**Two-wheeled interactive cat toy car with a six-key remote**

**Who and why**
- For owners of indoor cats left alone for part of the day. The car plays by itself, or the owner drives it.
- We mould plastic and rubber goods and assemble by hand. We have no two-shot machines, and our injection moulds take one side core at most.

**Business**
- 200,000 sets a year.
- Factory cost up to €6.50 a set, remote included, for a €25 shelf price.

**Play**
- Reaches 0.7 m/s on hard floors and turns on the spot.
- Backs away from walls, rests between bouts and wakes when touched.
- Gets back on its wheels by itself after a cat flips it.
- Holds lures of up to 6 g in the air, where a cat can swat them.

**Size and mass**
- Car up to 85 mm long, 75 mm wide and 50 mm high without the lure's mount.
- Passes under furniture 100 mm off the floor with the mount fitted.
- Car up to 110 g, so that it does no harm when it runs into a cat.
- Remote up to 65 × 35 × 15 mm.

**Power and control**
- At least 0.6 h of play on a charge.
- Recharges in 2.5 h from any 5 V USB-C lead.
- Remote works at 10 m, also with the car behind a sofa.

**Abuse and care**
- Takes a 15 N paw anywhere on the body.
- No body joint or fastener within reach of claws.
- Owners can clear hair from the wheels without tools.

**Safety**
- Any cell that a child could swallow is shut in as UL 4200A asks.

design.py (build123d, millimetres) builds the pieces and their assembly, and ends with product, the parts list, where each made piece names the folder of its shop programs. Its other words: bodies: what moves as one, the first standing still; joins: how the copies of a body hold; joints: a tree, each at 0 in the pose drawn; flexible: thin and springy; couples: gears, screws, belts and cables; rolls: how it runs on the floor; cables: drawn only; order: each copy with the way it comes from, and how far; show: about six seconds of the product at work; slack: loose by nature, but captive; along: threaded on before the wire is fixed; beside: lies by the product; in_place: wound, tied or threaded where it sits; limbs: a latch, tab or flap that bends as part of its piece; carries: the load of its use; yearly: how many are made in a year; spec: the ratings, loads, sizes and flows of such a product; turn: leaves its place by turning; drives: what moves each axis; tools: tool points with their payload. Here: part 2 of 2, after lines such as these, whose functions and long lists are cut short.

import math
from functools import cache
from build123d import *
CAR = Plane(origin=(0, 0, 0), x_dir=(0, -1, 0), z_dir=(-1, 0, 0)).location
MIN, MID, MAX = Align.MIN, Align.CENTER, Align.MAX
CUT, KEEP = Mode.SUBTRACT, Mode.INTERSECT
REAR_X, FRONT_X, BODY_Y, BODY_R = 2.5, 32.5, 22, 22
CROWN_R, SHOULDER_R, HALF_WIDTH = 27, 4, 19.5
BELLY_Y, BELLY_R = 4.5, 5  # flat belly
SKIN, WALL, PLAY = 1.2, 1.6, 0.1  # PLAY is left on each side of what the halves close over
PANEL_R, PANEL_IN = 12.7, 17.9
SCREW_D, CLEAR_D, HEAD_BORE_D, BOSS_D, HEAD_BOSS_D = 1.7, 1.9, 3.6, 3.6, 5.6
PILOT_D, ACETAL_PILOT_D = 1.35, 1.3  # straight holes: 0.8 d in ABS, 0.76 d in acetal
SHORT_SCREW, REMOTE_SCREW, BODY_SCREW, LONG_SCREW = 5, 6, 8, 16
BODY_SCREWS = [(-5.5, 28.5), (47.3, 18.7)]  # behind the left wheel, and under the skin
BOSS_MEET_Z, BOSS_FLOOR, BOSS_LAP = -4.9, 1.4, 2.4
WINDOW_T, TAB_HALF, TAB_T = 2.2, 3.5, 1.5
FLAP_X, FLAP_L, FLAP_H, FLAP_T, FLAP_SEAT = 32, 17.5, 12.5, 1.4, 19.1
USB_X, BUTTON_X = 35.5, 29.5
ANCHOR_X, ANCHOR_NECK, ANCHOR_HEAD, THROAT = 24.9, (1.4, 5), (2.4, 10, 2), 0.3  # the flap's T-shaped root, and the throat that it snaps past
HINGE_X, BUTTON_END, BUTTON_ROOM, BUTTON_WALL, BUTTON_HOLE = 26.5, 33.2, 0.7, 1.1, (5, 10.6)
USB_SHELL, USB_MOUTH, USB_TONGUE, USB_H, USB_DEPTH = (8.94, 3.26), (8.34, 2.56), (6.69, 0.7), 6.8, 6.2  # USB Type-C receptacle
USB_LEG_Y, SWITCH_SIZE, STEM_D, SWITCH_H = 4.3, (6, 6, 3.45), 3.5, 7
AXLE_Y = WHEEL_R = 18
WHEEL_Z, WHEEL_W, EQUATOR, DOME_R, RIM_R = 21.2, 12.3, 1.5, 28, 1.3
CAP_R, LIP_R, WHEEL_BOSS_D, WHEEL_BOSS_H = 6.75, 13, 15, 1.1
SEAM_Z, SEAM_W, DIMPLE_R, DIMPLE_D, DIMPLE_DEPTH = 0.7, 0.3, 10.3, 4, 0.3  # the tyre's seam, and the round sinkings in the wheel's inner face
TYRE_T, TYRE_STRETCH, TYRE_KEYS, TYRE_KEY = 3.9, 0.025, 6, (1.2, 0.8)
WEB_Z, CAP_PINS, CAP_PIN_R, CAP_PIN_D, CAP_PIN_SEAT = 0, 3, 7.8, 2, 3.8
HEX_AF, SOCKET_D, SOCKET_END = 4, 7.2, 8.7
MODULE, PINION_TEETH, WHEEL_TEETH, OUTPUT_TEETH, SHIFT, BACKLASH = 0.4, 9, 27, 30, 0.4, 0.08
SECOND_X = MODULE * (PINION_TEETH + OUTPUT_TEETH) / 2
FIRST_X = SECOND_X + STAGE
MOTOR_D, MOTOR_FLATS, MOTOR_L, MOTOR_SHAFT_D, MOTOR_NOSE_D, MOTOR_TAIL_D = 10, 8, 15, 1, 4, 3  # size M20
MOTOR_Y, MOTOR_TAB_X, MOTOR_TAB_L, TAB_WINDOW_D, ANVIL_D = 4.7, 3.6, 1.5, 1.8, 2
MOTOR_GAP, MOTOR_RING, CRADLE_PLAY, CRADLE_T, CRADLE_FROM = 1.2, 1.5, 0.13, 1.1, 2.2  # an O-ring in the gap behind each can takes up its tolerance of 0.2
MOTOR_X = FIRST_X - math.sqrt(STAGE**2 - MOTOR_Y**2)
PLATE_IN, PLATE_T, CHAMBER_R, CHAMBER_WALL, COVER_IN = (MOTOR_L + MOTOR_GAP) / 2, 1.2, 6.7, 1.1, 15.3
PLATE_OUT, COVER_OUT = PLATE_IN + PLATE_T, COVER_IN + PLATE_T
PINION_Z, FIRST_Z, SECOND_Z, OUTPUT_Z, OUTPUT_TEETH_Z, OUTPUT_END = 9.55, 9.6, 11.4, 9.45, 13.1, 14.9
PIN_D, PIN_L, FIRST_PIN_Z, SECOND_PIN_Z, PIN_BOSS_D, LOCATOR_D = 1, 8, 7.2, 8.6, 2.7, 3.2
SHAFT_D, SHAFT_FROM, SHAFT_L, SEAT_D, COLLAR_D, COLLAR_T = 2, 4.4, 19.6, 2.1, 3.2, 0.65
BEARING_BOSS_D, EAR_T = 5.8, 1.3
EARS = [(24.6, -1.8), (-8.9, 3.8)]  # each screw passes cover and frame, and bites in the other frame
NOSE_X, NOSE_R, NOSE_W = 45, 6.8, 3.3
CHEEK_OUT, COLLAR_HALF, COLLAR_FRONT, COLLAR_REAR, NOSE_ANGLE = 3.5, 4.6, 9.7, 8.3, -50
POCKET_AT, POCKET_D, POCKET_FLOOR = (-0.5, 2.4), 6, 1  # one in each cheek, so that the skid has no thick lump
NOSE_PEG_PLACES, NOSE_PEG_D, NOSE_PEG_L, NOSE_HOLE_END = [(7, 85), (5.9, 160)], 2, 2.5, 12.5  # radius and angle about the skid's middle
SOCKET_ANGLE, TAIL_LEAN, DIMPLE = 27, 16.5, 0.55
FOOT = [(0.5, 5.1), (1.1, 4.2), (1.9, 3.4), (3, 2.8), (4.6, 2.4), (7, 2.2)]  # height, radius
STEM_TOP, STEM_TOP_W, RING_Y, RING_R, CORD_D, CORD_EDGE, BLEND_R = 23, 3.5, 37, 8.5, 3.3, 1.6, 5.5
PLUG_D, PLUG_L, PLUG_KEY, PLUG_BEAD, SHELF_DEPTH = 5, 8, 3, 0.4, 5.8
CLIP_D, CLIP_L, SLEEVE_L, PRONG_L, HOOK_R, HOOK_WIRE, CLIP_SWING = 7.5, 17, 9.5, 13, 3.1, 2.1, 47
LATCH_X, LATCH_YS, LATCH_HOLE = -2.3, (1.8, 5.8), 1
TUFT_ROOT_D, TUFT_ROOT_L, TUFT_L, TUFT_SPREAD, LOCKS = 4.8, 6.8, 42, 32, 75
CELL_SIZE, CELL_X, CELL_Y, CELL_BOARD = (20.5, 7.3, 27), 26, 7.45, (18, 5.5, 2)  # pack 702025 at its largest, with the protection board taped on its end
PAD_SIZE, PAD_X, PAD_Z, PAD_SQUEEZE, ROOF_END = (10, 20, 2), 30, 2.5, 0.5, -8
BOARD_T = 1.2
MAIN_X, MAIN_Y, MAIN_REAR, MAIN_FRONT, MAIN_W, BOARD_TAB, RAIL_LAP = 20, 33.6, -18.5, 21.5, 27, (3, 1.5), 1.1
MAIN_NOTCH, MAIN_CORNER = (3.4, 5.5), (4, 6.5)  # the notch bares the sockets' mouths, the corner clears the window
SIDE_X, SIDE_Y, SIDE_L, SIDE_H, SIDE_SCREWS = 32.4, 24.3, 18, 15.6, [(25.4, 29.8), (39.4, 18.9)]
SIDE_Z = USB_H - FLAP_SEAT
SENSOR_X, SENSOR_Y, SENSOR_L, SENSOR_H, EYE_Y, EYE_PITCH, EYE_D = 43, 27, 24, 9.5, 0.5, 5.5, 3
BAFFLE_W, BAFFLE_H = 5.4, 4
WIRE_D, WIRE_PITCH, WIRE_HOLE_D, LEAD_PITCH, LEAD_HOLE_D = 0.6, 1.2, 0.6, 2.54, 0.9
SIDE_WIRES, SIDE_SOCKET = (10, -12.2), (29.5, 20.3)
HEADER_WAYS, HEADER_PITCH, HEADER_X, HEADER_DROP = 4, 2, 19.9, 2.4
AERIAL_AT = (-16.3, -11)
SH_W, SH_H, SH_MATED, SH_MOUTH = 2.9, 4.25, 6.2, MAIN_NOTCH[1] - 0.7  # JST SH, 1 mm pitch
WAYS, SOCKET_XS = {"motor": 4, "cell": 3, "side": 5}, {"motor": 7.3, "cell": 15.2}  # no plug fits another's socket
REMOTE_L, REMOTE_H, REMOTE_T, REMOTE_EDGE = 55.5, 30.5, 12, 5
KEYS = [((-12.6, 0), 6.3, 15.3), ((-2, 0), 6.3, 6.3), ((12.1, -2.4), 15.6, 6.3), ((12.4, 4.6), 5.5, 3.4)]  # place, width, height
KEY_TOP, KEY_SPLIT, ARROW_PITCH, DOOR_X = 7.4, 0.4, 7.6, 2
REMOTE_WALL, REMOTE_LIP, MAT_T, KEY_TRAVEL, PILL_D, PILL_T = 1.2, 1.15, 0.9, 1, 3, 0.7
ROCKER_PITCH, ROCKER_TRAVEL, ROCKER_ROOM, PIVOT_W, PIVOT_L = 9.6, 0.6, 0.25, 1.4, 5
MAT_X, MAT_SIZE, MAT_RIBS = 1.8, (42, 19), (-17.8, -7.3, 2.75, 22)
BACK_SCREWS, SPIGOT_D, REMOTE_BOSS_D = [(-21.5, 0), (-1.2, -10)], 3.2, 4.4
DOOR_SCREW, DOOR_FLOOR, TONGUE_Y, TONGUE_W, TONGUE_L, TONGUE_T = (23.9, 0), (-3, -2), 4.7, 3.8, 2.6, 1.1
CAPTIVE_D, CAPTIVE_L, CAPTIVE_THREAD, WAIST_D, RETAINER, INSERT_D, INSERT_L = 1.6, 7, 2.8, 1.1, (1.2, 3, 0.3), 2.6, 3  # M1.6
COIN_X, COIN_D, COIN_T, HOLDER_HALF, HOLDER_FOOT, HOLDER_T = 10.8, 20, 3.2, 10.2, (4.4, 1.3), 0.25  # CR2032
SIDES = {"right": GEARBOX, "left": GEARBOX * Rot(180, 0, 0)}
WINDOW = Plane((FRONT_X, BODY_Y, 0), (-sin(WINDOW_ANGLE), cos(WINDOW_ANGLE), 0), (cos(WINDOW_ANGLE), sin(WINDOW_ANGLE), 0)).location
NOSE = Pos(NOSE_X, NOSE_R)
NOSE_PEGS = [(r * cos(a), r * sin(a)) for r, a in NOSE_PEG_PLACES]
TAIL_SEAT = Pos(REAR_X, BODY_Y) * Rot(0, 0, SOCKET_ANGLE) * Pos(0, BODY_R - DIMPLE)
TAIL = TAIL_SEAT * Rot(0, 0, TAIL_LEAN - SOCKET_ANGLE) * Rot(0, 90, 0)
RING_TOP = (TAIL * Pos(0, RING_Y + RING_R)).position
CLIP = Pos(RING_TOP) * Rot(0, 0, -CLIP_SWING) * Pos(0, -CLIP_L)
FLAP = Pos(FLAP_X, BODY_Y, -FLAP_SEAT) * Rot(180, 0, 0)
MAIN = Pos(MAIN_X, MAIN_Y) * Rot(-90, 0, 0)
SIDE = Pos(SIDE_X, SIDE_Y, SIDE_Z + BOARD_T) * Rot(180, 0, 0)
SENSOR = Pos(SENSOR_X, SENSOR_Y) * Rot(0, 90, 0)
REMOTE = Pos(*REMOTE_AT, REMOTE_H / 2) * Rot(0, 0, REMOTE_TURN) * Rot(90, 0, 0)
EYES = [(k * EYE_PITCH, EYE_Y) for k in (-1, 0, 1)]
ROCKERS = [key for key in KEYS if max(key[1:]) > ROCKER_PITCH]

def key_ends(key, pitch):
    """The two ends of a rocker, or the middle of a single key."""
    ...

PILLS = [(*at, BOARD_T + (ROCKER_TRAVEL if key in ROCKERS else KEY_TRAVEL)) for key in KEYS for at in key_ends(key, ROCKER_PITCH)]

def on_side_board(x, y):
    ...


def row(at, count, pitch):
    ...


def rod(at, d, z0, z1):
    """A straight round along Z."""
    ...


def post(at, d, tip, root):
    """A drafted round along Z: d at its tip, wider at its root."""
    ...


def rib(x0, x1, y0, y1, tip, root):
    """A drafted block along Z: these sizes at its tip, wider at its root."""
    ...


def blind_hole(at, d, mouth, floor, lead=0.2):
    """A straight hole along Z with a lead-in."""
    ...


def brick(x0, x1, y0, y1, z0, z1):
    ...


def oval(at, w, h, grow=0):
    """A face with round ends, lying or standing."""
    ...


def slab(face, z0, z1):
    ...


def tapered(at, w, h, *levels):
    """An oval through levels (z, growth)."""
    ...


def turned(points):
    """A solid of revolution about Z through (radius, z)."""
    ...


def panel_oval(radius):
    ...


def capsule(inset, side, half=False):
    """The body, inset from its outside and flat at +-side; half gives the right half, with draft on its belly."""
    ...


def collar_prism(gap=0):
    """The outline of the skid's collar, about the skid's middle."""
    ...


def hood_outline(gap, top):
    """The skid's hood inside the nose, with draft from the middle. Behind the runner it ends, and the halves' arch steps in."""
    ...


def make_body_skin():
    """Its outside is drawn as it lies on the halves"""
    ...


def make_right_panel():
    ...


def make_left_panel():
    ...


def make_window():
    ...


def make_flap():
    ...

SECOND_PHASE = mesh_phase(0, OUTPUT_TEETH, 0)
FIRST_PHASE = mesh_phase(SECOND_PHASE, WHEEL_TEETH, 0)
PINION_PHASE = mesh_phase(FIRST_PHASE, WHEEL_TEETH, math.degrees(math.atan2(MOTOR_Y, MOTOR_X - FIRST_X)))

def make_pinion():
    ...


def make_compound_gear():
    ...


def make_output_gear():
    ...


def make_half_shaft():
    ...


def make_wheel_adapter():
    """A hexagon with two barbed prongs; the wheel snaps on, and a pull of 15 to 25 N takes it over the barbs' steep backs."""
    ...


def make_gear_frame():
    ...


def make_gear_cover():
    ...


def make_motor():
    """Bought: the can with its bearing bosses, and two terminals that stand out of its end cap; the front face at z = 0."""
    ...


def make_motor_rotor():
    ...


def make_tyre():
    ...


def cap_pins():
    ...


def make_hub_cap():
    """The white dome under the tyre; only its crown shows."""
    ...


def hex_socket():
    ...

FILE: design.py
def make_wheel_core():
    boss, top, rim = WHEEL_BOSS_D / 2, EQUATOR + WALL, WHEEL_R - TYRE_T - WALL - 0.5
    with BuildPart() as core:
        with BuildSketch(Plane.XZ):
            Polygon((0, WEB_Z), (boss - WALL, WEB_Z), (boss - WALL, -WHEEL_BOSS_H), (boss, -WHEEL_BOSS_H), (boss, WEB_Z), (LIP_R, WEB_Z), (LIP_R, EQUATOR), (rim, EQUATOR),
                    (rim, top - 0.4), (rim - 0.4, top), (rim - WALL, top), (rim - WALL, EQUATOR), (0, EQUATOR), align=None)
        revolve(axis=Axis.Z)
        add(post((0, 0), SOCKET_D, SOCKET_END, EQUATOR - 0.1))
        add(hex_socket(), mode=CUT)
        with PolarLocations(DIMPLE_R, CAP_PINS, 180 / CAP_PINS):
            add(rod((0, 0), DIMPLE_D, WEB_Z, WEB_Z + DIMPLE_DEPTH), mode=CUT)
        for at in cap_pins():
            add(post(at, CAP_PIN_D + 2.4, CAP_PIN_SEAT, EQUATOR - 0.1))
            add(rod(at, CAP_PIN_D + PLAY, EQUATOR - 0.15, CAP_PIN_SEAT), mode=CUT)
    return core.part


# Nose skid


def make_nose_skid():
    """A runner on a hood that the halves close over; all of it draws from the middle, without a side core."""
    here, tip = NOSE.inverse(), CHEEK_OUT + NOSE_PEG_L
    halves = slab(panel_oval(BODY_R - SKIN + 0.05), -6, 6) & brick(-20, 60, BELLY_Y + SKIN - 0.05, 44, -7, 7)
    hood, peg = hood_outline(0, CHEEK_OUT), turned([(0, -tip), (NOSE_PEG_D / 2 - 0.3, -tip), (NOSE_PEG_D / 2, 0.3 - tip), (NOSE_PEG_D / 2, tip - 0.3), (NOSE_PEG_D / 2 - 0.3, tip), (0, tip)])
    with BuildPart() as runner:
        Cylinder(NOSE_R, NOSE_W)
        fillet(runner.edges().filter_by(GeomType.CIRCLE), NOSE_W / 2 - 0.15)
    with BuildPart() as skid:
        add(here * capsule(0, HALF_WIDTH))
        add((here * halves).cut(hood, hood.mirror(Plane.XY)), mode=CUT)  # the collar lies on the halves as a flange
        add(collar_prism(), mode=KEEP)
        add(runner.part)
        with Locations(*NOSE_PEGS):
            add(peg)
        add([post(POCKET_AT, POCKET_D, s * POCKET_FLOOR, s * (CHEEK_OUT + 0.1)) for s in (-1, 1)], mode=CUT)
    return skid.part


# Tail and teaser


def make_tail():
    """The stem runs along Y and the ring lies in XY; foot and plug stand square to the body."""
    bend, (stem_y, stem_r) = SOCKET_ANGLE - TAIL_LEAN, FOOT[-1]
    across = lambda y: Plane((0, y, 0), (1, 0, 0), (0, 1, 0))
    r, wall = PLUG_D / 2, SKIN + WALL - DIMPLE + 0.2
    with BuildPart() as plug:
        add(turned([(0, FOOT[0][0]), (FOOT[0][1], FOOT[0][0]), (FOOT[0][1], 0), (r, 0), (r, -wall), (r + PLUG_BEAD, -wall - 0.3), (r + PLUG_BEAD, -wall - 0.6),
                    (r, -wall - 2), (r, -PLUG_L + 0.8), (r - 0.6, -PLUG_L), (0, -PLUG_L)]))
        add([brick(s * r - r + PLUG_KEY / 2, s * r + r - PLUG_KEY / 2, -4, 4, -PLUG_L, -SHELF_DEPTH + 0.1) for s in (-1, 1)], mode=CUT)
    with BuildPart() as ring:  # the stem forks into the ring in a broad Y, as thick as the cord
        with BuildSketch() as outline:
            with Locations((0, RING_Y)):
                Circle(RING_R + CORD_D / 2)
            with Locations((0, STEM_TOP)):
                Rectangle(STEM_TOP_W, RING_Y - STEM_TOP, align=(MID, MIN))
            fillet(outline.vertices().group_by(Axis.Y)[1], BLEND_R)
            with Locations((0, RING_Y)):
                Circle(RING_R - CORD_D / 2, mode=CUT)
        extrude(amount=CORD_D / 2, both=True)
        fillet([e for e in ring.edges().filter_by(Plane.XY) if e.center().Y > STEM_TOP + 0.01], CORD_EDGE)
    with BuildPart() as tail:
        for k, (y, radius) in enumerate(FOOT):
            with BuildSketch(Plane(Rot(-bend * (1 - k / (len(FOOT) - 1)), 0, 0) * across(y).location)):
                Circle(radius)
        loft()
        add(Rot(-bend - 90, 0, 0) * plug.solid())
        with BuildSketch(across(stem_y)):
            Circle(stem_r)
        with BuildSketch(across(STEM_TOP)):
            RectangleRounded(STEM_TOP_W, CORD_D, CORD_EDGE)
        loft()
        add(ring.part)
    return tail.part


def tuft_bore():
    return Rot(-90, 0, 0) * post((0, 0), TUFT_ROOT_D + 0.1, TUFT_ROOT_L, 0)


def make_teaser_clip():
    """The sleeve runs along Y, and the open hook lies in XY."""
    r, wire = CLIP_D / 2, HOOK_WIRE / 2
    with BuildPart() as hook:
        with BuildLine() as path:
            loop = CenterArc((0, CLIP_L), HOOK_R, -15, 200)
            Line(loop @ 1, loop @ 1 + (loop % 1) * (CLIP_L - SLEEVE_L))
        with BuildSketch(path.wire() ^ 0):
            Circle(wire)
        sweep()
        with Locations(loop @ 0):
            Sphere(wire - 0.02)
    with BuildPart() as clip:
        add(Rot(-90, 0, 0) * rod((0, 0), CLIP_D, 0, PRONG_L))
        fillet(clip.edges().sort_by(Axis.Y)[0], 0.4)
        with BuildSketch(Plane.YZ):
            Polygon((0, -r - 1), (SLEEVE_L - 3, -r - 1), (PRONG_L, -wire - 0.1), (PRONG_L, wire + 0.1), (SLEEVE_L - 3, r + 1), (0, r + 1), align=None)
        extrude(amount=r + 1, both=True, mode=KEEP)
        for s in (-1, 1):
            add(tapered((0, SLEEVE_L + 3.5), 2 * (HOOK_R - wire) + 0.2, 10, (0, 0), (s * (r + 1), 0.3)), mode=CUT)
        add(hook.part)
        # Two latch holes in the sleeve, and the flat between them
        add([rib(LATCH_X - LATCH_HOLE / 2, LATCH_X + LATCH_HOLE / 2, y - LATCH_HOLE / 2, y + LATCH_HOLE / 2, 0, s * r) for y in LATCH_YS for s in (-1, 1)], mode=CUT)
        add([rib(-r, LATCH_X, *LATCH_YS, s * 2.5, s * r) for s in (-1, 1)], mode=CUT)
        add(tuft_bore(), mode=CUT)
    return clip.part


def make_tinsel_tuft():
    locks = []
    for k in range(LOCKS):
        part = math.sqrt((k + 0.5) / LOCKS)
        length = TUFT_L * (1 - 0.25 * (k * 0.414 % 1)) * (1 - 0.2 * part**2)
        lock = turned([(0, 0.3), (0.13, 0.3), (length / 38, -0.6 * length), (0.15, -length), (0, -length)])
        locks.append(Rot(0, 0, k * 137.5) * Pos(part * (TUFT_ROOT_D / 2 - 0.3), 0) * Rot(0, -TUFT_SPREAD * part, 0) * lock)
    with BuildPart() as tuft:
        add(rod((0, 0), TUFT_ROOT_D, 0, TUFT_ROOT_L).fuse(*locks))
    return tuft.part


# Cell, boards and their parts


def make_cell():
    """Bought: the pouch, and its protection board under tape at the right end."""
    (width, height, length), end = CELL_SIZE, CELL_SIZE[2] / 2 - CELL_BOARD[2]
    with BuildPart() as cell:
        add(brick(-width / 2, width / 2, 0, height, -length / 2, end))
        fillet(cell.edges(), 0.8)
        with Locations((0, height / 2, end)):
            Box(*CELL_BOARD, align=(MID, MID, MIN))
    return cell.part


def make_cell_pad():
    with BuildPart() as pad:
        with BuildSketch():
            RectangleRounded(*PAD_SIZE[:2], 1.5)
        extrude(amount=PAD_SIZE[2])
    return pad.part


def bare_board(outline, holes):
    with BuildPart() as board:
        extrude(outline, BOARD_T, dir=(0, 0, 1))
        add([rod(at, d, 0, BOARD_T) for at, d in holes], mode=CUT)
    return board.part


def side_wire_holes():
    return row(SIDE_WIRES, WAYS["side"], WIRE_PITCH)


def header_pins():
    return [across for across, _ in row((0, 0), HEADER_WAYS, HEADER_PITCH)]


def make_main_board():
    half, (notch_x, notch_y), (back, inward) = MAIN_W / 2, MAIN_NOTCH, MAIN_CORNER
    with BuildSketch() as outline:
        Polygon((MAIN_REAR, -half), (MAIN_FRONT - back, -half), (MAIN_FRONT, inward - half), (MAIN_FRONT, notch_y), (notch_x, notch_y), (notch_x, half), (MAIN_REAR, half), align=None)
        Rectangle(BOARD_TAB[0], MAIN_W + 2 * BOARD_TAB[1])
        fillet(outline.vertices(), 0.5)
    return bare_board(outline.face(), [(at, WIRE_HOLE_D) for at in [AERIAL_AT, *side_wire_holes()]] + [((HEADER_X, y), LEAD_HOLE_D) for y in header_pins()])


def make_side_board():
    with BuildSketch() as outline:
        RectangleRounded(SIDE_L, SIDE_H, 1.5)
    legs = [(on_side_board(USB_X, BODY_Y + s * USB_LEG_Y), LEAD_HOLE_D) for s in (-1, 1)]
    return bare_board(outline.face(), [(on_side_board(*at), CLEAR_D) for at in SIDE_SCREWS] + legs)


def sensor_header_holes():
    return [(x, MAIN_Y - HEADER_DROP - SENSOR_Y) for x in header_pins()]


def make_sensor_board():
    with BuildSketch() as outline:
        Rectangle(SENSOR_L, SENSOR_H)
        Rectangle(SENSOR_L + 2 * BOARD_TAB[1], BOARD_TAB[0])
        Rectangle((HEADER_WAYS + 1) * HEADER_PITCH, sensor_header_holes()[0][1] + 1.7, align=(MID, MIN))
        fillet(outline.vertices(), 0.5)
    leads = [at for eye in EYES for at in row(eye, 2, LEAD_PITCH)]
    return bare_board(outline.face(), [(at, LEAD_HOLE_D) for at in leads + sensor_header_holes()])


def make_header():
    """Bought: a strip of right-angled pins, soldered under the main board and into the sensor board."""
    reach, pin = SENSOR_X + BOARD_T + 0.6 - MAIN_X - HEADER_X, 0.25
    with BuildPart() as header:
        Box(HEADER_PITCH, HEADER_WAYS * HEADER_PITCH, 1.5, align=(MID, MID, MAX))
        for y in header_pins():
            add([brick(-pin, pin, y - pin, y + pin, -HEADER_DROP, BOARD_T + 0.6), brick(-pin, reach, y - pin, y + pin, -HEADER_DROP - pin, pin - HEADER_DROP)])
    return header.part


def make_eye():
    """Bought: an infrared emitter or receiver in the T-1 case, its leads clipped."""
    with BuildPart() as eye:
        Cylinder(EYE_D / 2, 5.2, align=(MID, MID, MIN))
        fillet(eye.edges().sort_by(Axis.Z)[-1], 1.4)
        Cylinder(1.9, 1, align=(MID, MID, MIN))
        add([rod(at, 0.6, -BOARD_T - 0.8, 0) for at in row((0, 0), 2, LEAD_PITCH)])
    return eye.part


def baffle_bores():
    r = (EYE_D - 0.1) / 2
    return [turned([(0, 0), (2, 0), (2, 1.05), (r + 0.25, 1.05), (r, 1.3), (r, 3.6), (r + 0.15, BAFFLE_H), (0, BAFFLE_H)]).moved(Pos(x, 0)) for x, _ in EYES]


def make_baffle():
    """The receiver's hood presses on the window, so that no light reaches it from inside."""
    here, reach = (SENSOR * Pos(*EYES[1], BOARD_T)).inverse(), 2 * BAFFLE_H + 1
    with BuildPart() as baffle:
        add(tapered((0, 0), 2 * EYE_PITCH + BAFFLE_W, BAFFLE_W, (0, 0.2), (BAFFLE_H, -0.1)))
        add(post((0, 0), BAFFLE_W - 0.4, reach, BAFFLE_H - 0.1) & here * capsule(WINDOW_T - 0.2, PANEL_IN))
        add([*baffle_bores(), post((0, 0), EYE_D + 0.2, BAFFLE_H, reach)], mode=CUT)
    return baffle.part


def make_usb_socket():
    with BuildPart() as socket:
        add(slab(oval((0, 0), *USB_SHELL[::-1]), 0, USB_H))
        add(slab(oval((0, 0), *USB_MOUTH[::-1]), USB_H - USB_DEPTH, USB_H), mode=CUT)
        Box(*USB_TONGUE[::-1], USB_H - 1.2, align=(MID, MID, MIN))
        add([rod((0, s * USB_LEG_Y), 0.6, -BOARD_T - 0.3, 0.3) for s in (-1, 1)])
    return socket.part


def make_power_switch():
    with BuildPart() as switch:
        Box(*SWITCH_SIZE, align=(MID, MID, MIN))
        Cylinder(STEM_D / 2, SWITCH_H, align=(MID, MID, MIN))
    return switch.part


def make_socket(ways):
    with BuildPart() as socket:
        Box(ways + 2, SH_W, SH_H, align=(MID, MID, MIN))
        add([brick(-ways / 2 - 0.5, ways / 2 + 0.5, -1.05, 0.65, 1, SH_H), brick(-0.4, 0.4, 0.6, 1.1, 1, SH_H)], mode=CUT)
    return socket.part


def make_plug(ways):
    with BuildPart() as plug:
        add(brick(-ways / 2 - 0.51, ways / 2 + 0.51, -1.06, 0.66, 1.1, SH_H))
        chamfer(plug.edges().group_by(Axis.Z)[0], 0.3)
        add([brick(-0.38, 0.38, 0.6, 1.08, 1.5, SH_H), brick(-ways / 2 - 1, ways / 2 + 1, -1.4, 1.4, SH_H, SH_MATED)])
    return plug.part


# Remote


def pebble(inset):
    with BuildPart() as solid:
        add(slab(oval((0, 0), REMOTE_L, REMOTE_H, -inset), inset - REMOTE_T / 2, REMOTE_T / 2 - inset))
        fillet(solid.edges().group_by(Axis.Z)[0] + solid.edges().group_by(Axis.Z)[-1], REMOTE_EDGE - inset)
    return solid.solid()

def make_remote_front():
    inner = REMOTE_T / 2 - REMOTE_WALL
    with BuildPart() as front:
        add(pebble(0))
        add(pebble(REMOTE_WALL), mode=CUT)
        split(bisect_by=Plane.XY)
        for at in BACK_SCREWS:  # each boss passes through the board, which it locates
            add([post(at, REMOTE_BOSS_D, BOARD_T, inner + 0.3), rod(at, SPIGOT_D, PLAY, BOARD_T)])
            add(blind_hole(at, PILOT_D, PLAY, inner + 0.3, 0.1), mode=CUT)
        add([post(DOOR_SCREW, 2 * INSERT_D - 0.2, BOARD_T, REMOTE_T) & pebble(REMOTE_WALL / 2),  # boss of the door's insert
             rib(DOOR_SCREW[0], REMOTE_L, -1.5, 1.5, BOARD_T, REMOTE_T) & pebble(REMOTE_WALL / 2)])
        add([rod(DOOR_SCREW, INSERT_D, BOARD_T, BOARD_T + INSERT_L), rod(DOOR_SCREW, CLEAR_D, BOARD_T, inner - 0.2)], mode=CUT)
        add([rib(x - 0.52, x + 0.52, -4.5, 4.5, BOARD_T + MAT_T - 0.1, inner + 0.3) for x in MAT_RIBS])
        for key in KEYS:  # a rocker leans as it tips, and has room at its ends
            (at, w, h), room = key, 2 * ROCKER_ROOM * (key in ROCKERS)
            add(slab(oval(at, w + room * (w > h), h + room * (h > w), 0.2), inner - 0.01, REMOTE_T), mode=CUT)
    return front.part


def remote_well(at, floor=-BOSS_FLOOR):
    return post(at, HEAD_BORE_D, floor, -REMOTE_T)


def remote_tray(x0, x1):
    """A length of the remote's back, with the lip that locates it in the front"""
    lip = REMOTE_WALL + 0.05
    with BuildPart() as tray:
        add(pebble(0))
        split(bisect_by=Plane.XY, keep=Keep.BOTTOM)
        add(tapered((0, 0), REMOTE_L, REMOTE_H, (-0.5, -lip), (0.1, -lip), (1.1, -lip - 0.35)))
        add(pebble(REMOTE_WALL) & tapered((0, 0), REMOTE_L, REMOTE_H, (-REMOTE_T / 2, -lip - REMOTE_LIP - 0.1), (2, -lip - REMOTE_LIP)), mode=CUT)
        add(brick(x0, x1, -20, 20, -9, 9), mode=KEEP)
    return tray.part


def make_remote_back():
    with BuildPart() as back:
        add(remote_tray(-REMOTE_L, DOOR_X - 0.05))
        for at in BACK_SCREWS:
            add(post(at, HEAD_BOSS_D + 0.4, 0, -REMOTE_T) & pebble(REMOTE_WALL / 2))
            add([remote_well(at), rod(at, CLEAR_D, -2, 0)], mode=CUT)
    return back.part


def make_remote_door():
    """Two tongues hook under the back, and a captive screw holds the far end, where its boss also bars the coin's way out (UL 4200A)"""
    tip, root, under = DOOR_X - TONGUE_L, DOOR_X + 0.05, REMOTE_WALL - REMOTE_T / 2 + 0.05
    with BuildPart() as door:
        add(remote_tray(root, REMOTE_L))
        for y in (-TONGUE_Y, TONGUE_Y):
            with BuildSketch(Plane.XZ.offset(-y)):
                Polygon((tip, under + 0.3), (tip + 0.8, under), (root, under), (root, under - 0.3), (root + 4, under - 0.3), (root + 2, under + TONGUE_T), (tip, under + TONGUE_T), align=None)
            extrude(amount=TONGUE_W / 2, both=True)
        add(post(DOOR_SCREW, HEAD_BOSS_D, 0, -REMOTE_T) & pebble(REMOTE_WALL / 2))
        # A washer on the screw's waist lies in the counterbore, and keeps the screw in the door
        add([remote_well(DOOR_SCREW, DOOR_FLOOR[0]), rod(DOOR_SCREW, CAPTIVE_D + PLAY, *DOOR_FLOOR), post(DOOR_SCREW, RETAINER[1] + 2 * PLAY, DOOR_FLOOR[1], 0)], mode=CUT)
    return door.part


def key_hollows():
    """The rooms under the keys' webs, and the channels by which their air escapes."""
    x, y = KEYS[3][0]
    vents = [brick(MAT_X - MAT_SIZE[0] / 2, x, -0.5, 0.5, BOARD_T, BOARD_T + 0.3), brick(x - 0.5, x + 0.5, -1, y, BOARD_T, BOARD_T + 0.3)]
    return vents + [tapered(*key, (BOARD_T, 0.7), (BOARD_T + MAT_T - 0.2, 0.7), (BOARD_T + KEY_TRAVEL + PILL_T, -0.1)) for key in KEYS]


def make_key_mat():
    deck = BOARD_T + MAT_T
    keys = []
    for key in KEYS:
        with BuildPart() as cap:
            add(slab(oval(*key), deck, KEY_TOP))
            fillet(cap.edges().group_by(Axis.Z)[-1], 0.7)
        keys.append(cap.solid())
    with BuildPart() as mat:
        with BuildSketch(Plane.XY.offset(BOARD_T)):  # base and webs
            with Locations((MAT_X, 0)):
                RectangleRounded(*MAT_SIZE, 5)
            with Locations(*BACK_SCREWS):
                Circle(REMOTE_BOSS_D / 2 + PLAY, mode=CUT)
            with Locations(DOOR_SCREW):
                Circle(INSERT_D, mode=CUT)
        extrude(amount=MAT_T)
        add([tapered(*key, (deck - 0.1, 1.25), (deck + 1.4, 0.1)) for key in KEYS])
        add(keys)
        add(key_hollows(), mode=CUT)
        # Each rocker tips about a pivot that stands on the board, so that one pill lifts as the other closes
        ceiling = BOARD_T + KEY_TRAVEL + PILL_T + 0.1
        for at, w, h in ROCKERS:
            add(tapered(at, *((PIVOT_W, PIVOT_L) if w > h else (PIVOT_L, PIVOT_W)), (BOARD_T, 0), (ceiling, 0.5)))
        add([rod((x, y), PILL_D, z + PILL_T, ceiling) for x, y, z in PILLS])
        with BuildSketch(Plane.XY.offset(KEY_TOP)):  # the groove between a rocker's ends
            with Locations(KEYS[0][0]):
                Rectangle(KEYS[0][1] + 1, KEY_SPLIT)
            with Locations(KEYS[2][0]):
                Rectangle(KEY_SPLIT, KEYS[2][2] + 1)
        extrude(amount=-1.6, mode=CUT)
        (down, up), (left, right) = (key_ends(key, ARROW_PITCH) for key in ROCKERS)
        with BuildSketch(Plane.XY.offset(KEY_TOP)):  # a chevron and three triangles, engraved
            with Locations(Location(up, 90)):
                Polygon((-0.5, -1.5), (1, 0), (-0.5, 1.5), (-0.8, 1.2), (0.4, 0), (-0.8, -1.2), align=None)
            with Locations(Location(down, -90), Location(left, 180), Location(right, 0)):
                Polygon((-0.6, -1.5), (1.2, 0), (-0.6, 1.5), align=None)
        extrude(amount=-0.2, mode=CUT)
    return mat.part


def make_contact_pill():
    with BuildPart() as pill:
        Cylinder(PILL_D / 2, PILL_T, align=(MID, MID, MIN))
    return pill.part


def make_remote_board():
    """The door's screw passes a notch in its end."""
    with BuildSketch() as outline:
        add(oval((0, 0), REMOTE_L, REMOTE_H, -REMOTE_WALL - REMOTE_LIP - 0.25))
        add(oval((DOOR_SCREW[0] + 2, 0), CLEAR_D + 4.2, CLEAR_D + 0.2), mode=CUT)
    return bare_board(outline.face(), [(at, SPIGOT_D + PLAY) for at in BACK_SCREWS])


def make_cell_holder():
    """Bought: a bridge of strip with a back stop; its two fingers press the cell's minus face on the board."""
    (length, foot), outer, roof = HOLDER_FOOT, HOLDER_HALF + HOLDER_T, COIN_T + 0.3
    with BuildPart() as holder:
        add(brick(-length / 2, length / 2, -outer, outer, 0, roof + HOLDER_T))
        add(brick(-length / 2, length / 2, -HOLDER_HALF - foot, HOLDER_HALF + foot, 0, HOLDER_T))
        add(brick(-outer, 0, -2, 2, 0.6, roof + HOLDER_T))
        add(brick(-HOLDER_HALF, length, -HOLDER_HALF, HOLDER_HALF, 0, roof), mode=CUT)
        with BuildSketch(Plane.XZ):
            with BuildLine():
                Polyline((length / 2 - 0.5, roof + HOLDER_T / 2), (length / 2 + 0.3, roof + HOLDER_T / 2), (5.5, COIN_T + HOLDER_T / 2 - 0.2), (7, roof))
                offset(amount=HOLDER_T / 2, kind=Kind.INTERSECTION)
            make_face()
        fingers = extrude(amount=5, both=True, mode=Mode.PRIVATE)
        add(fingers - brick(0, 9, -2, 2, 0, 9))
    return holder.part


def make_coin_cell():
    with BuildPart() as cell:
        Cylinder(COIN_D / 2, COIN_T, align=(MID, MID, MIN))
        chamfer(cell.edges().filter_by(GeomType.CIRCLE), 0.3)
    return cell.part


# Standard parts


def make_screw(length):
    with BuildPart() as screw:
        add(turned([(0, -length), (0.15, -length), (SCREW_D / 2, 1.36 - length), (SCREW_D / 2, 0), (1.6, 0), (1.6, 0.8), (1.1, 1.4), (0, 1.4)]))
        with BuildSketch(Plane.XY.offset(1.4)):
            Rectangle(1.7, 0.4)
            Rectangle(0.4, 1.7)
        extrude(amount=-0.8, mode=CUT)
    return screw.part


def make_captive_screw():
    """Bought: a pan head, a waist under the thread's core size, and a threaded tip."""
    r, waist, thread = CAPTIVE_D / 2, WAIST_D / 2, CAPTIVE_THREAD - CAPTIVE_L
    with BuildPart() as screw:
        add(turned([(0, -CAPTIVE_L), (r - 0.2, -CAPTIVE_L), (r, 0.2 - CAPTIVE_L), (r, thread), (waist, thread), (waist, 0), (1.6, 0), (1.6, 0.6), (1, 1.3), (0, 1.3)]))
        with BuildSketch(Plane.XY.offset(1.3)):
            Rectangle(1.6, 0.4)
            Rectangle(0.4, 1.6)
        extrude(amount=-0.8, mode=CUT)
    return screw.part


def make_retainer():
    inner, outer, thickness = RETAINER
    with BuildPart() as washer:
        Cylinder(outer / 2, thickness, align=(MID, MID, MIN))
        Hole(inner / 2)
    return washer.part


def make_insert():
    with BuildPart() as insert:
        Cylinder(INSERT_D / 2, INSERT_L, align=(MID, MID, MAX))
        Hole(CAPTIVE_D / 2)
    return insert.part


def make_motor_ring():
    with BuildPart() as ring:
        Torus((MOTOR_TAIL_D + MOTOR_RING) / 2, MOTOR_RING / 2)
    return ring.part


def make_pin(d, length):
    with BuildPart() as pin:
        Cylinder(d / 2, length, align=(MID, MID, MIN))
        chamfer(pin.edges().filter_by(GeomType.CIRCLE), d / 10)
    return pin.part


OVER = Rot(180, 0, 0)
AXLES = [CAR * side for side in SIDES.values()]
WHEELS = [axle * Pos(0, 0, WHEEL_Z) for axle in AXLES]
MOTORS = [axle * Pos(MOTOR_X, MOTOR_Y, PLATE_IN) for axle in AXLES]
PLUGS = {name: CAR * Pos(MAIN_X + x, MAIN_Y - SH_W / 2, SH_H - SH_MOUTH) * OVER for name, x in SOCKET_XS.items()} | {"side": CAR * Pos(*SIDE_SOCKET, SIDE_Z + BOARD_T)}

if __name__ == "__main__":
    frame, cover, motor, rotor, pinion = make_gear_frame(), make_gear_cover(), make_motor(), make_motor_rotor(), make_pinion()
    compound, output, shaft, adapter = make_compound_gear(), make_output_gear(), make_half_shaft(), make_wheel_adapter()
    core, cap, tyre, eye, pill = make_wheel_core(), make_hub_cap(), make_tyre(), make_eye(), make_contact_pill()
    gear_pin, ring = make_pin(PIN_D, PIN_L), make_motor_ring()
    short_screw, remote_screw, screw, long_screw = make_screw(SHORT_SCREW), make_screw(REMOTE_SCREW), make_screw(BODY_SCREW), make_screw(LONG_SCREW)
    assembly = Compound(children=[
        CAR * make_right_panel(),  # Right panel-1
        CAR * make_left_panel(),  # Left panel-1
        CAR * make_body_skin(),  # Body skin-1
        CAR * WINDOW * make_window(),  # Window-1
        CAR * FLAP * make_flap(),  # Flap-1
        *[axle * frame for axle in AXLES],  # Gear frame
        *[axle * cover for axle in AXLES],  # Gear cover
        *[place * motor for place in MOTORS],  # Motor
        *[place * rotor for place in MOTORS],  # Motor rotor
        *[place * Pos(0, 0, -MOTOR_L - MOTOR_GAP / 2) * ring for place in MOTORS],  # Motor ring
        *[axle * Pos(MOTOR_X, MOTOR_Y, PINION_Z) * Rot(0, 0, PINION_PHASE) * pinion for axle in AXLES],  # Pinion
        *[axle * Pos(FIRST_X, 0, FIRST_Z) * Rot(0, 0, FIRST_PHASE) * compound for axle in AXLES],  # Compound gear
        *[axle * Pos(SECOND_X, 0, SECOND_Z) * Rot(0, 0, SECOND_PHASE) * compound for axle in AXLES],  # Compound gear
        *[axle * Pos(FIRST_X, 0, FIRST_PIN_Z) * gear_pin for axle in AXLES],  # Gear pin
        *[axle * Pos(SECOND_X, 0, SECOND_PIN_Z) * gear_pin for axle in AXLES],  # Gear pin
        *[axle * Pos(0, 0, OUTPUT_END) * OVER * output for axle in AXLES],  # Output gear
        *[axle * Pos(0, 0, SHAFT_FROM) * shaft for axle in AXLES],  # Half shaft
        *[axle * Pos(*at, PLATE_OUT + EAR_T) * long_screw for axle in AXLES for at in EARS],  # Gearbox screw
        *[place * adapter for place in WHEELS],  # Wheel adapter
        *[place * core for place in WHEELS],  # Wheel core
        *[place * cap for place in WHEELS],  # Hub cap
        *[place * tyre for place in WHEELS],  # Tyre
        CAR * NOSE * make_nose_skid(),  # Nose skid-1
        CAR * TAIL * make_tail(),  # Tail-1
        CAR * CLIP * make_teaser_clip(),  # Teaser clip-1
        CAR * CLIP * Rot(-90, 0, 0) * make_tinsel_tuft(),  # Tinsel tuft-1
        CAR * Pos(CELL_X, CELL_Y) * make_cell(),  # Cell-1
        CAR * Pos(PAD_X, CELL_Y + CELL_SIZE[1], PAD_Z) * Rot(-90, 0, 0) * make_cell_pad(),  # Cell pad-1
        CAR * MAIN * make_main_board(),  # Main board-1
        CAR * MAIN * Pos(HEADER_X, 0) * make_header(),  # Header-1
        PLUGS["motor"] * make_socket(WAYS["motor"]),  # Motor socket-1
        PLUGS["motor"] * make_plug(WAYS["motor"]),  # Motor plug-1
        PLUGS["cell"] * make_socket(WAYS["cell"]),  # Cell socket-1
        PLUGS["cell"] * make_plug(WAYS["cell"]),  # Cell plug-1
        PLUGS["side"] * make_socket(WAYS["side"]),  # Side socket-1
        PLUGS["side"] * make_plug(WAYS["side"]),  # Side plug-1
        CAR * SIDE * make_side_board(),  # Side board-1
        CAR * SIDE * Pos(*on_side_board(USB_X, BODY_Y), BOARD_T) * make_usb_socket(),  # USB socket-1
        CAR * SIDE * Pos(*on_side_board(BUTTON_X, BODY_Y), BOARD_T) * make_power_switch(),  # Power switch-1
        *[CAR * Pos(*at, SIDE_Z + BOARD_T) * short_screw for at in SIDE_SCREWS],  # Board screw
        CAR * SENSOR * make_sensor_board(),  # Sensor board-1
        *[CAR * SENSOR * Pos(*at, BOARD_T) * eye for at in EYES[::2]],  # Infrared emitter
        CAR * SENSOR * Pos(*EYES[1], BOARD_T) * eye,  # Infrared receiver-1
        CAR * SENSOR * Pos(*EYES[1], BOARD_T) * make_baffle(),  # Baffle-1
        *[CAR * Pos(*at, BOSS_MEET_Z - BOSS_FLOOR) * OVER * screw for at in BODY_SCREWS],  # Case screw
        REMOTE * make_remote_front(),  # Remote front-1
        REMOTE * make_remote_back(),  # Remote back-1
        REMOTE * make_remote_door(),  # Remote door-1
        REMOTE * make_key_mat(),  # Key mat-1
        *[REMOTE * Pos(*at) * pill for at in PILLS],  # Contact pill
        REMOTE * make_remote_board(),  # Remote board-1
        REMOTE * Pos(COIN_X, 0) * OVER * make_cell_holder(),  # Cell holder-1
        REMOTE * Pos(COIN_X, 0) * OVER * make_coin_cell(),  # Coin cell-1
        *[REMOTE * Pos(*at, -BOSS_FLOOR) * OVER * remote_screw for at in BACK_SCREWS],  # Remote screw
        REMOTE * Pos(*DOOR_SCREW, BOARD_T) * OVER * make_insert(),  # Door insert-1
        REMOTE * Pos(*DOOR_SCREW, DOOR_FLOOR[0]) * OVER * make_captive_screw(),  # Door screw-1
        REMOTE * Pos(*DOOR_SCREW, DOOR_FLOOR[1]) * make_retainer(),  # Screw retainer-1
    ])


def world(place, *point):
    return [round(v, 3) for v in (place * Pos(*point)).position]


def way(place, *direction):
    return [round(v, 4) for v in (place * Pos(*direction)).position - place.position]


def made(folder, material, finish):
    return {"folder": folder, "material": material, "finish": finish}


def bought(name, material, finish, grams):
    return {"bought": name, "material": material, "finish": finish, "grams": grams}


def copies(name, *numbers):
    return [f"{name}-{n}" for n in numbers]


def put(names, toward, travel):
    return {"put": names if isinstance(names, list) else [names], "from": toward, "travel": travel}


def group(name, first, *steps):
    return {"group": name, "steps": [{"put": first if isinstance(first, list) else [first]}, *steps]}


def wire(colour, *points):
    """A lead of 28 AWG through (frame, point, direction)."""
    return {"d": WIRE_D, "finish": f"{colour} plastic", "through": [["body", world(place, *at), way(place, *to)] for place, at, to in points]}


def into_plug(name, k):
    return PLUGS[name], (k - (WAYS[name] - 1) / 2, 0, SH_MATED), (0, 0, -1)


def up_to_plug(name, k):
    """The last bend of a lead that rises to the main board."""
    return (PLUGS[name], (k - (WAYS[name] - 1) / 2, 2.2, SH_MATED + 2), (0, -1, 0)), into_plug(name, k)


def motor_leads(motor):
    """Both leads leave in the gap behind the can, the far one round the O-ring."""
    at, r = lambda x, y, *to: (motor, (x, y, -MOTOR_L - MOTOR_GAP / 2), (*to, 0)), MOTOR_TAB_X
    return [[at(r + 0.15, 0, 1, 0)], [at(-r, -0.5, 0, -1), at(0, -r, 1, 0), at(3.3, -1.9, 0.8, 0.6), at(5.5, -1.2, 1, 0)]]


WHITE, GREY, DARK, BLUE, BLACK, NATURAL = "#f4f4f6 plastic", "#969698 plastic", "#3c3e42 plastic", "#a3e4e8 plastic", "#08080a plastic", "#efece0 plastic"
RIGHT, LEFT, UP, DOWN, AHEAD = [-1, 0, 0], [1, 0, 0], [0, 0, 1], [0, 0, -1], [0, -1, 0]
BACK = way(REMOTE, 0, 0, -1)
TRAINS = [(1, "right", RIGHT, AXLES[0]), (2, "left", LEFT, AXLES[1])]
PLUG_PAIRS = [(f"{n} socket-1", f"{n} plug-1") for n in ("Motor", "Cell", "Side")]
OPTICS = ["Infrared emitter-1", "Infrared emitter-2", "Infrared receiver-1"]
PILL_COPIES, REMOTE_SCREWS = copies("Contact pill", *range(1, len(PILLS) + 1)), copies("Remote screw", 1, 2)
MOTOR_NAME = "brushed motor M20, 3.7 V 15000 rpm, stall 0.6 mN m at 0.4 A, with knurled shaft and suppressor"
SIDE_LOOP = [(20.3, 7, (0, 0, 1)), (22.4, 9.1, (0, 1, 0)), (24.5, 7, (0, 0, -1)), (24.5, 0, (0, 0, -1)), (26.6, -2.1, (0, 1, 0)), (28.7, 0, (0, 0, 1)), (28.7, 9.5, (0, 0, 1))]
FLAP_ROOT = HINGE_X - FLAP_X
UNHOOK, DOOR_SWING = CLIP_L - PRONG_L - 1.1, 12

product = {
    "name": "Two-wheeled",
    "yearly": 200000,
    "pieces": {
        "Right panel": made("right_panel", "ABS", GREY),
        "Left panel": made("left_panel", "ABS", GREY),
        "Body skin": made("body_skin", "silicone", WHITE),
        "Window": made("window", "PC", BLACK),  # dyed black, clear at 940 nm
        "Flap": made("flap", "silicone", BLUE),
        "Gear frame": made("gear_frame", "acetal (POM)", DARK),
        "Gear cover": made("gear_cover", "acetal (POM)", DARK),
        "Pinion": made("pinion", "acetal (POM)", NATURAL),
        "Compound gear": made("compound_gear", "acetal (POM)", NATURAL),
        "Output gear": made("output_gear", "acetal (POM)", NATURAL),
        "Half shaft": made("half_shaft", "cold-heading steel 23MnB4", "nickel"),  # quenched and tempered, yield point at least 600 MPa
        "Wheel adapter": made("wheel_adapter", "acetal (POM)", NATURAL),
        "Wheel core": made("wheel_core", "ABS", DARK),
        "Hub cap": made("hub_cap", "ABS", WHITE),
        "Tyre": made("tyre", "silicone", BLUE),
        "Nose skid": made("nose_skid", "acetal (POM)", GREY),
        "Tail": made("tail", "silicone", GREY),
        "Teaser clip": made("teaser_clip", "ABS", GREY),
        "Cell pad": made("cell_pad", "foam", DARK),
        "Baffle": made("baffle", "silicone", BLACK),
        "Main board": made("main_board", "FR4", "green plastic"),
        "Side board": made("side_board", "FR4", "green plastic"),
        "Sensor board": made("sensor_board", "FR4", "green plastic"),
        "Remote front": made("remote_front", "ABS", WHITE),
        "Remote back": made("remote_back", "ABS", WHITE),
        "Remote door": made("remote_door", "ABS", WHITE),
        "Key mat": made("key_mat", "silicone", "#7c7b7d plastic"),
        "Remote board": made("remote_board", "FR4", "green plastic"),
        "Motor": bought(MOTOR_NAME, "steel", "zinc steel", 4.5),
        "Motor rotor": bought(MOTOR_NAME, "steel", "steel", 0.12),
        "Motor ring": {"bought": f"ORING {MOTOR_TAIL_D}x{MOTOR_RING}"},
        "Cell": bought("lithium-polymer cell 702025, 3.7 V 300 mAh, with protection board and thermistor", "aluminium", "aluminium", 8),
        "Tinsel tuft": bought("tinsel tuft, 40 long", "PET", "#a9d6f5 plastic", 1),
        "Motor socket": bought("socket JST SH SM04B, side entry, 1 A", "PA6", NATURAL, 0.08),
        "Motor plug": bought("plug JST SHR-04V, 1 A", "PBT", WHITE, 0.06),
        "Cell socket": bought("socket JST SH SM03B, side entry, 1 A", "PA6", NATURAL, 0.07),
        "Cell plug": bought("plug JST SHR-03V, 1 A", "PBT", WHITE, 0.05),
        "Header": bought("pin header 1 x 4, 2 mm pitch, right angle, 2 A", "brass", BLACK, 0.12),
        "Side socket": bought("socket JST SH BM05B, 1 A", "PA6", NATURAL, 0.1),
        "Side plug": bought("plug JST SHR-05V, 1 A", "PBT", WHITE, 0.07),
        "USB socket": bought("USB-C socket, upright, 6 contacts, 5 V 3 A", "stainless steel", "stainless steel", 0.5),
        "Power switch": bought("tact switch PTS645, 6 x 6 x 7, 1.6 N, travel 0.25, 12 V 50 mA", "PA6", DARK, 0.25),
        "Infrared emitter": bought("infrared LED 3 mm, 940 nm, 0.05 W", "epoxy", "clear", 0.1),
        "Infrared receiver": bought("phototransistor 3 mm, 940 nm", "epoxy", BLACK, 0.1),
        "Contact pill": bought("carbon contact pill 3 x 0.7", "silicone", BLACK, 0.01),
        "Cell holder": bought("retainer clip for CR2032, surface mount", "phosphor bronze", "nickel", 0.45) | {"flexible": True},
        "Coin cell": bought("coin cell CR2032, 3 V", "stainless steel", "stainless steel", 3),
        "Gear pin": {"bought": f"ISO2338 {PIN_D}x{PIN_L}"},
        "Board screw": {"bought": f"TAPPING {SCREW_D}x{SHORT_SCREW}"},
        "Case screw": {"bought": f"TAPPING {SCREW_D}x{BODY_SCREW}"},
        "Remote screw": {"bought": f"TAPPING {SCREW_D}x{REMOTE_SCREW}"},
        "Door insert": {"bought": f"INSERT M{CAPTIVE_D}x{INSERT_L}"},
        "Door screw": bought(f"captive pan head screw M{CAPTIVE_D} x {CAPTIVE_L}, cross recess", "steel", "zinc steel", 0.13)
        | {"threads": [{"male": True, "d": CAPTIVE_D, "pitch": 0.35, "from": [0, 0, CAPTIVE_THREAD - CAPTIVE_L], "to": [0, 0, -CAPTIVE_L]}]},
        "Screw retainer": bought(f"push-on retaining washer for M{CAPTIVE_D} captive screws", "PA6", NATURAL, 0.002) | {"flexible": True},
        "Gearbox screw": {"bought": f"TAPPING {SCREW_D}x{LONG_SCREW}"},
    },
    "bodies": {
        "body": ["Right panel-1"],
        **{f"{side} wheel": [f"{p}-{n}" for p in ("Half shaft", "Output gear", "Wheel adapter", "Wheel core", "Hub cap", "Tyre")] for n, side, *_ in TRAINS},
        **{f"{side} second gear": copies("Compound gear", n + 2) for n, side, *_ in TRAINS},
        **{f"{side} first gear": copies("Compound gear", n) for n, side, *_ in TRAINS},
        **{f"{side} rotor": [f"Motor rotor-{n}", f"Pinion-{n}"] for n, side, *_ in TRAINS},
        "teaser": ["Teaser clip-1", "Tinsel tuft-1"],
    },
    "joins": [
        # Pinion, output gear and adapter sit on knurls. The tyre is stretched on, and the hub cap's ribs drive it; it is drawn as stretched
        *[[f"{a}-{n}", f"{b}-{n}", how] for n in (1, 2) for a, b, how in [
            ("Pinion", "Motor rotor", "press"), ("Output gear", "Half shaft", "press"), ("Wheel adapter", "Half shaft", "press"),
            ("Wheel core", "Wheel adapter", "snap"), ("Hub cap", "Wheel core", "glue"), ("Tyre", "Hub cap", "press")]],
        # These light fits only hold the pins for assembly; the covers then shut them in
        *[[f"Gear pin-{n + k}", f"Gear frame-{n}", "press"] for n in (1, 2) for k in (0, 2)],
        ["Flap-1", "Left panel-1", "snap"],
        ["Tail-1", "Right panel-1", "snap"],
        ["Tinsel tuft-1", "Teaser clip-1", "glue"],
        ["Cell pad-1", "Cell-1", "glue"],
        *[[part, "Main board-1", "solder"] for part in ("Motor socket-1", "Cell socket-1", "Header-1")],
        ["Header-1", "Sensor board-1", "solder"],
        ["Side socket-1", "Side board-1", "solder"],
        *[[plug, socket, "press"] for socket, plug in PLUG_PAIRS],  # friction locks, which pull apart
        ["USB socket-1", "Side board-1", "solder"],
        ["Power switch-1", "Side board-1", "solder"],
        *[[eye, "Sensor board-1", "solder"] for eye in OPTICS],
        *[["Baffle-1", eye, "press"] for eye in OPTICS],  # a rubber grip, backed by the window
        *[[pill, "Key mat-1", "overmould"] for pill in PILL_COPIES],
        ["Door insert-1", "Remote front-1", "press"],  # knurled, and pressed in hot
        ["Screw retainer-1", "Door screw-1", "snap"],  # over the thread, onto the waist
        ["Cell holder-1", "Remote board-1", "solder"],
        ["Coin cell-1", "Cell holder-1", "clamp"],
    ],
    "joints": [
        *[{"name": f"{side} {part}", "type": "hinge", "on": "body", "moves": f"{side} {part}", "at": world(axle, *at), "axis": LEFT}
          for _, side, _, axle in TRAINS
          for part, at in [("wheel", (0, 0, COVER_IN)), ("second gear", (SECOND_X, 0, SECOND_Z)), ("first gear", (FIRST_X, 0, FIRST_Z)), ("rotor", (MOTOR_X, MOTOR_Y, PLATE_IN))]],
        {"name": "teaser", "type": "ball", "on": "body", "moves": "teaser", "at": world(CAR, *RING_TOP), "axis": LEFT, "slack": True},
    ],
    "limbs": [{"name": "flap", "of": "Flap-1", "box": [[FLAP_ROOT, -FLAP_H, -USB_H], [FLAP_L, FLAP_H, 2 * FLAP_T]],
               "at": world(CAR * FLAP, FLAP_ROOT, 0, FLAP_T / 2), "axis": way(CAR * FLAP, 0, -1, 0), "range": [0, 100]}],
    "couples": [couple for n, side, *_ in TRAINS for couple in [
        {"follows": f"{side} second gear", "drive": f"{side} wheel", "ratio": -OUTPUT_TEETH / PINION_TEETH, "between": [f"Compound gear-{n + 2}", f"Output gear-{n}"]},
        {"follows": f"{side} first gear", "drive": f"{side} second gear", "ratio": -WHEEL_TEETH / PINION_TEETH, "between": [f"Compound gear-{n}", f"Compound gear-{n + 2}"]},
        {"follows": f"{side} rotor", "drive": f"{side} first gear", "ratio": -WHEEL_TEETH / PINION_TEETH, "between": [f"Pinion-{n}", f"Compound gear-{n}"]}]],
    # 30:1 at 70% gives 12 mN m at stall, and 500 rpm, which is 0.94 m/s unloaded and about 0.75 on a hard floor, where the skid drags.
    # In play the controller pulses each motor down to 0.125 A, which is 3.5 mN m: starts, stops and reversals stay under the 4.4 that lifts the nose.
    # The peak is let through only to right the car: when the tilt switch finds it over, it rocks in bursts of 0.2 s forward and back.
    "drives": [{"joint": f"{side} wheel", "by": [f"Motor-{n}", f"Motor rotor-{n}"], "rated": 0.003, "peak": 0.012, "speed": 3000} for n, side, *_ in TRAINS],
    "rolls": {"along": AHEAD, "wheels": [["right wheel", "Tyre-1"], ["left wheel", "Tyre-2"]]},
    "tools": [{"on": "Tail-1", "at": world(CAR, *RING_TOP), "payload_kg": 0.006}],

    # Rails: USB 5 V, 0.2 A, by the side lead to the TP4056, which charges at 0.17 A. Cell 3.7 V, 0.95 A at most, by the cell lead with its thermistor
    # to the motor bridges and the regulator. 3.0 V, 0.1 A, from the regulator to controller, radio, tilt switch and lamp, and by the header to the optics.
    # Each motor hangs on a bridge of four MOSFETs, by its pair of the motor plug; the bridges are interlocked, and brake by shorting the motor.
    # The controller reads their common shunt, holds a motor to 0.125 A in play (0.15 W if stalled), lets 0.4 A through for 3 s to right the car, and stops
    # after 2 s of stall. The power button reaches it by the side lead; the button, the timer and a low cell turn the bridges off, as their pull-downs do in a reset.
    # The remote runs on its CR2032, 3 V, 15 mA. There are no encoders, and no lead crosses a joint.
    "cables": [
        *[wire(colour, *start, (CAR, (16.4 - k * 0.7, 27.8 - k * 0.7, -7.3), (0.6, -0.8, 0)), (CAR, (22, 24.2 - k * 0.8, -7.6), (1, 0, 0)), *up_to_plug("motor", k))
          for k, (colour, start) in enumerate(zip(["red", "black"], motor_leads(MOTORS[0])))],
        *[wire(colour, *start, (CAR, (21.5 - k * 0.6, 22 + k * 0.6, 3.5), (0.5, 0, -0.9)), (CAR, (25.2 + k * 0.2, 23.2 + k * 0.8, -4.5), (0.5, 0.3, -0.8)), *up_to_plug("motor", 3 - k))
          for k, (colour, start) in enumerate(zip(["red", "black"], motor_leads(MOTORS[1])))],
        *[wire(colour, (CAR, (21.5 + k, CELL_Y + (CELL_SIZE[1] + CELL_BOARD[1]) / 2, (CELL_SIZE[2] - CELL_BOARD[2]) / 2), (0, 1, 0)), (CAR, (28, 20 - k * 0.8, 12.5), (1, 0, 0)),
               (CAR, (36.2 - k, 22, 3), (0, 0.2, -1)), *up_to_plug("cell", 2 - k))
          for k, colour in enumerate(["white", "black", "red"])],
        # The side lead is 50 long and folds into an S, so that it is plugged while the left half lies open beside the right
        *[wire(colour, (PLUGS["side"], (k - (WAYS["side"] - 1) / 2, 0, SH_MATED), (0, 0, 1)), *[(CAR, (SIDE_SOCKET[0] + k - (WAYS["side"] - 1) / 2, y, z), to) for y, z, to in SIDE_LOOP],
               (CAR * MAIN, (*at, 0), (0, 0, 1)))
          for k, (colour, at) in enumerate(zip(["yellow", "black", "black", "red", "red"], side_wire_holes()))],
        # The aerial, a quarter wave, across the roof
        wire("white", (CAR * MAIN, (*AERIAL_AT, BOARD_T), (0, 0, 1)), (CAR, (3.9, 38.6, 7.3), (0.1, 0.35, -1)), (CAR, (5, 39.8, 0), (0.25, 0, -1)),
             (CAR, (9, 38.6, -8), (0.9, -0.3, -0.8)), (CAR, (17.3, 37.6, -10.3), (1, 0, 0))),
    ],
    "order": [
        # Output gear and adapter are pressed on while the half shaft stands on an anvil, with the cover loose between them
        *[group(f"{side} axle", f"Half shaft-{n}", put(f"Output gear-{n}", [-v for v in out], 14), put(f"Gear cover-{n}", out, 20), put(f"Wheel adapter-{n}", out, 10))
          for n, side, out, _ in TRAINS],
        *[group(f"{side} motor", [f"Motor-{n}", f"Motor rotor-{n}"], put(f"Motor ring-{n}", [-v for v in out], 5)) for n, side, out, _ in TRAINS],
        group("gearbox", "Gear frame-1", put("@right motor", LEFT, 25), put("@left motor", LEFT, 25), put("Gear frame-2", LEFT, 20),
              # Both pinions go on before any gear, flush with the shaft, whose far end stands on an anvil through the opposite frame
              *[put(f"Pinion-{n}", out, 10) for n, _, out, _ in TRAINS],
              *[step for n, side, out, _ in TRAINS for step in [
                  put(copies("Gear pin", n, n + 2), out, 12), put(f"Compound gear-{n}", out, 12), put(f"Compound gear-{n + 2}", out, 12),
                  put(f"@{side} axle", out, 20), put(copies("Gearbox screw", 2 * n - 1, 2 * n), out, 24)]]),
        group("battery", "Cell-1", put("Cell pad-1", UP, 5)),
        group("sensor", "Sensor board-1", put(OPTICS, AHEAD, 8), put("Baffle-1", AHEAD, 8)),
        group("controller", "Main board-1", put(["Motor socket-1", "Cell socket-1", "Header-1"], DOWN, 8), put("@sensor", AHEAD, 8)),
        group("charging port", "Side board-1", put(["USB socket-1", "Power switch-1"], LEFT, 8), put("Side socket-1", RIGHT, 8)),
        group("left half", "Left panel-1",
              {"put": ["Flap-1"], "turn": {"at": world(CAR * FLAP, ANCHOR_X - FLAP_X, 0, -BUTTON_ROOM), "axis": way(CAR * FLAP, 0, -1, 0), "angle": 15},
               "path": [way(CAR, BUTTON_X + 0.2 - ANCHOR_X, 0, 0), way(CAR, 0, 0, -10)]},
              put("@charging port", RIGHT, 25), put(copies("Board screw", 1, 2), RIGHT, 20), put("Side plug-1", RIGHT, 15)),
        *[group(f"{side} drive wheel", f"Wheel core-{n}", put(f"Hub cap-{n}", out, 12), put(f"Tyre-{n}", out, 14)) for n, side, out, _ in TRAINS],
        group("teaser", "Teaser clip-1", put("Tinsel tuft-1", way(CAR * CLIP, 0, -1, 0), 12)),
        group("keys", "Key mat-1", put(PILL_COPIES, BACK, 5)),
        group("transmitter", "Remote board-1", put("Cell holder-1", BACK, 6)),
        group("door", "Remote door-1", put("Screw retainer-1", way(REMOTE, 0, 0, 1), 6)),
        group("remote", "Remote front-1", put("Door insert-1", BACK, 8), put("@keys", BACK, 12), put("@transmitter", BACK, 12), put("Remote back-1", BACK, 10),
              put(REMOTE_SCREWS, BACK, 14), put("Coin cell-1", way(REMOTE, 1, 0, 0), 28),
              {"put": ["@door"], "turn": {"at": world(REMOTE, DOOR_X, 0, -REMOTE_T / 2), "axis": way(REMOTE, 0, 1, 0), "angle": DOOR_SWING},
               "path": [way(REMOTE * Rot(0, DOOR_SWING, 0), TONGUE_L + 0.5, 0, 0), way(REMOTE, 0, 0, -10)]},
              put("Door screw-1", BACK, 14)),
        {"put": ["Right panel-1"]},
        put("@gearbox", LEFT, 45), put("@battery", LEFT, 35), put("Nose skid-1", LEFT, 20), put("@controller", LEFT, 35),
        # Both sockets stand proud of the right half and face its open side; their plugs go straight in, the cell's last
        put("Motor plug-1", LEFT, 20), put("Cell plug-1", LEFT, 20),
        {"put": ["Window-1"], "path": [way(CAR, 0, 0, -TAB_HALF - 0.4), way(CAR * WINDOW, 0, 0, 25)]},
        put("@left half", LEFT, 40), put(copies("Case screw", 1, 2), LEFT, 24),
        {"put": ["Body skin-1"], "in_place": "opened"},  # a side opening stretches by a third; beads and rim are then tucked in
        *[put(f"@{side} drive wheel", out, 15) for _, side, out, _ in TRAINS],
        put("Tail-1", way(CAR * TAIL_SEAT, 0, 1, 0), 12),
        {"put": ["@teaser"], "path": [way(CAR * CLIP, 0, UNHOOK, 0), way(CAR * CLIP, -28, 0, 0)]},
        put("@remote", UP, 40),
    ],
    "beside": ["Remote front-1", "Remote back-1", "Remote door-1", "Key mat-1", "Remote board-1", "Cell holder-1", "Coin cell-1", "Door insert-1", "Door screw-1",
               "Screw retainer-1", *PILL_COPIES, *REMOTE_SCREWS],
    "show": [
        {"move": {"flap": 80}, "seconds": 0.6},
        {"move": {"flap": 0}, "light": True, "seconds": 0.5},
        {"move": {"roll": 120, "teaser.turn": 25}, "seconds": 1.3},
        {"move": {"roll": 50, "teaser.turn": -15}, "seconds": 0.9},
        {"move": {"roll": 150, "teaser.turn": 30}, "seconds": 1.1},
        {"move": {"roll": 0, "teaser.turn": 0}, "seconds": 1.8},
    ],
    "carries": [{"on": ["Body skin-1"], "newtons": 15}],  # a cat's paw
    "spec": {"grams": 95, "volts": 3.7, "run_hours": 0.6},
}
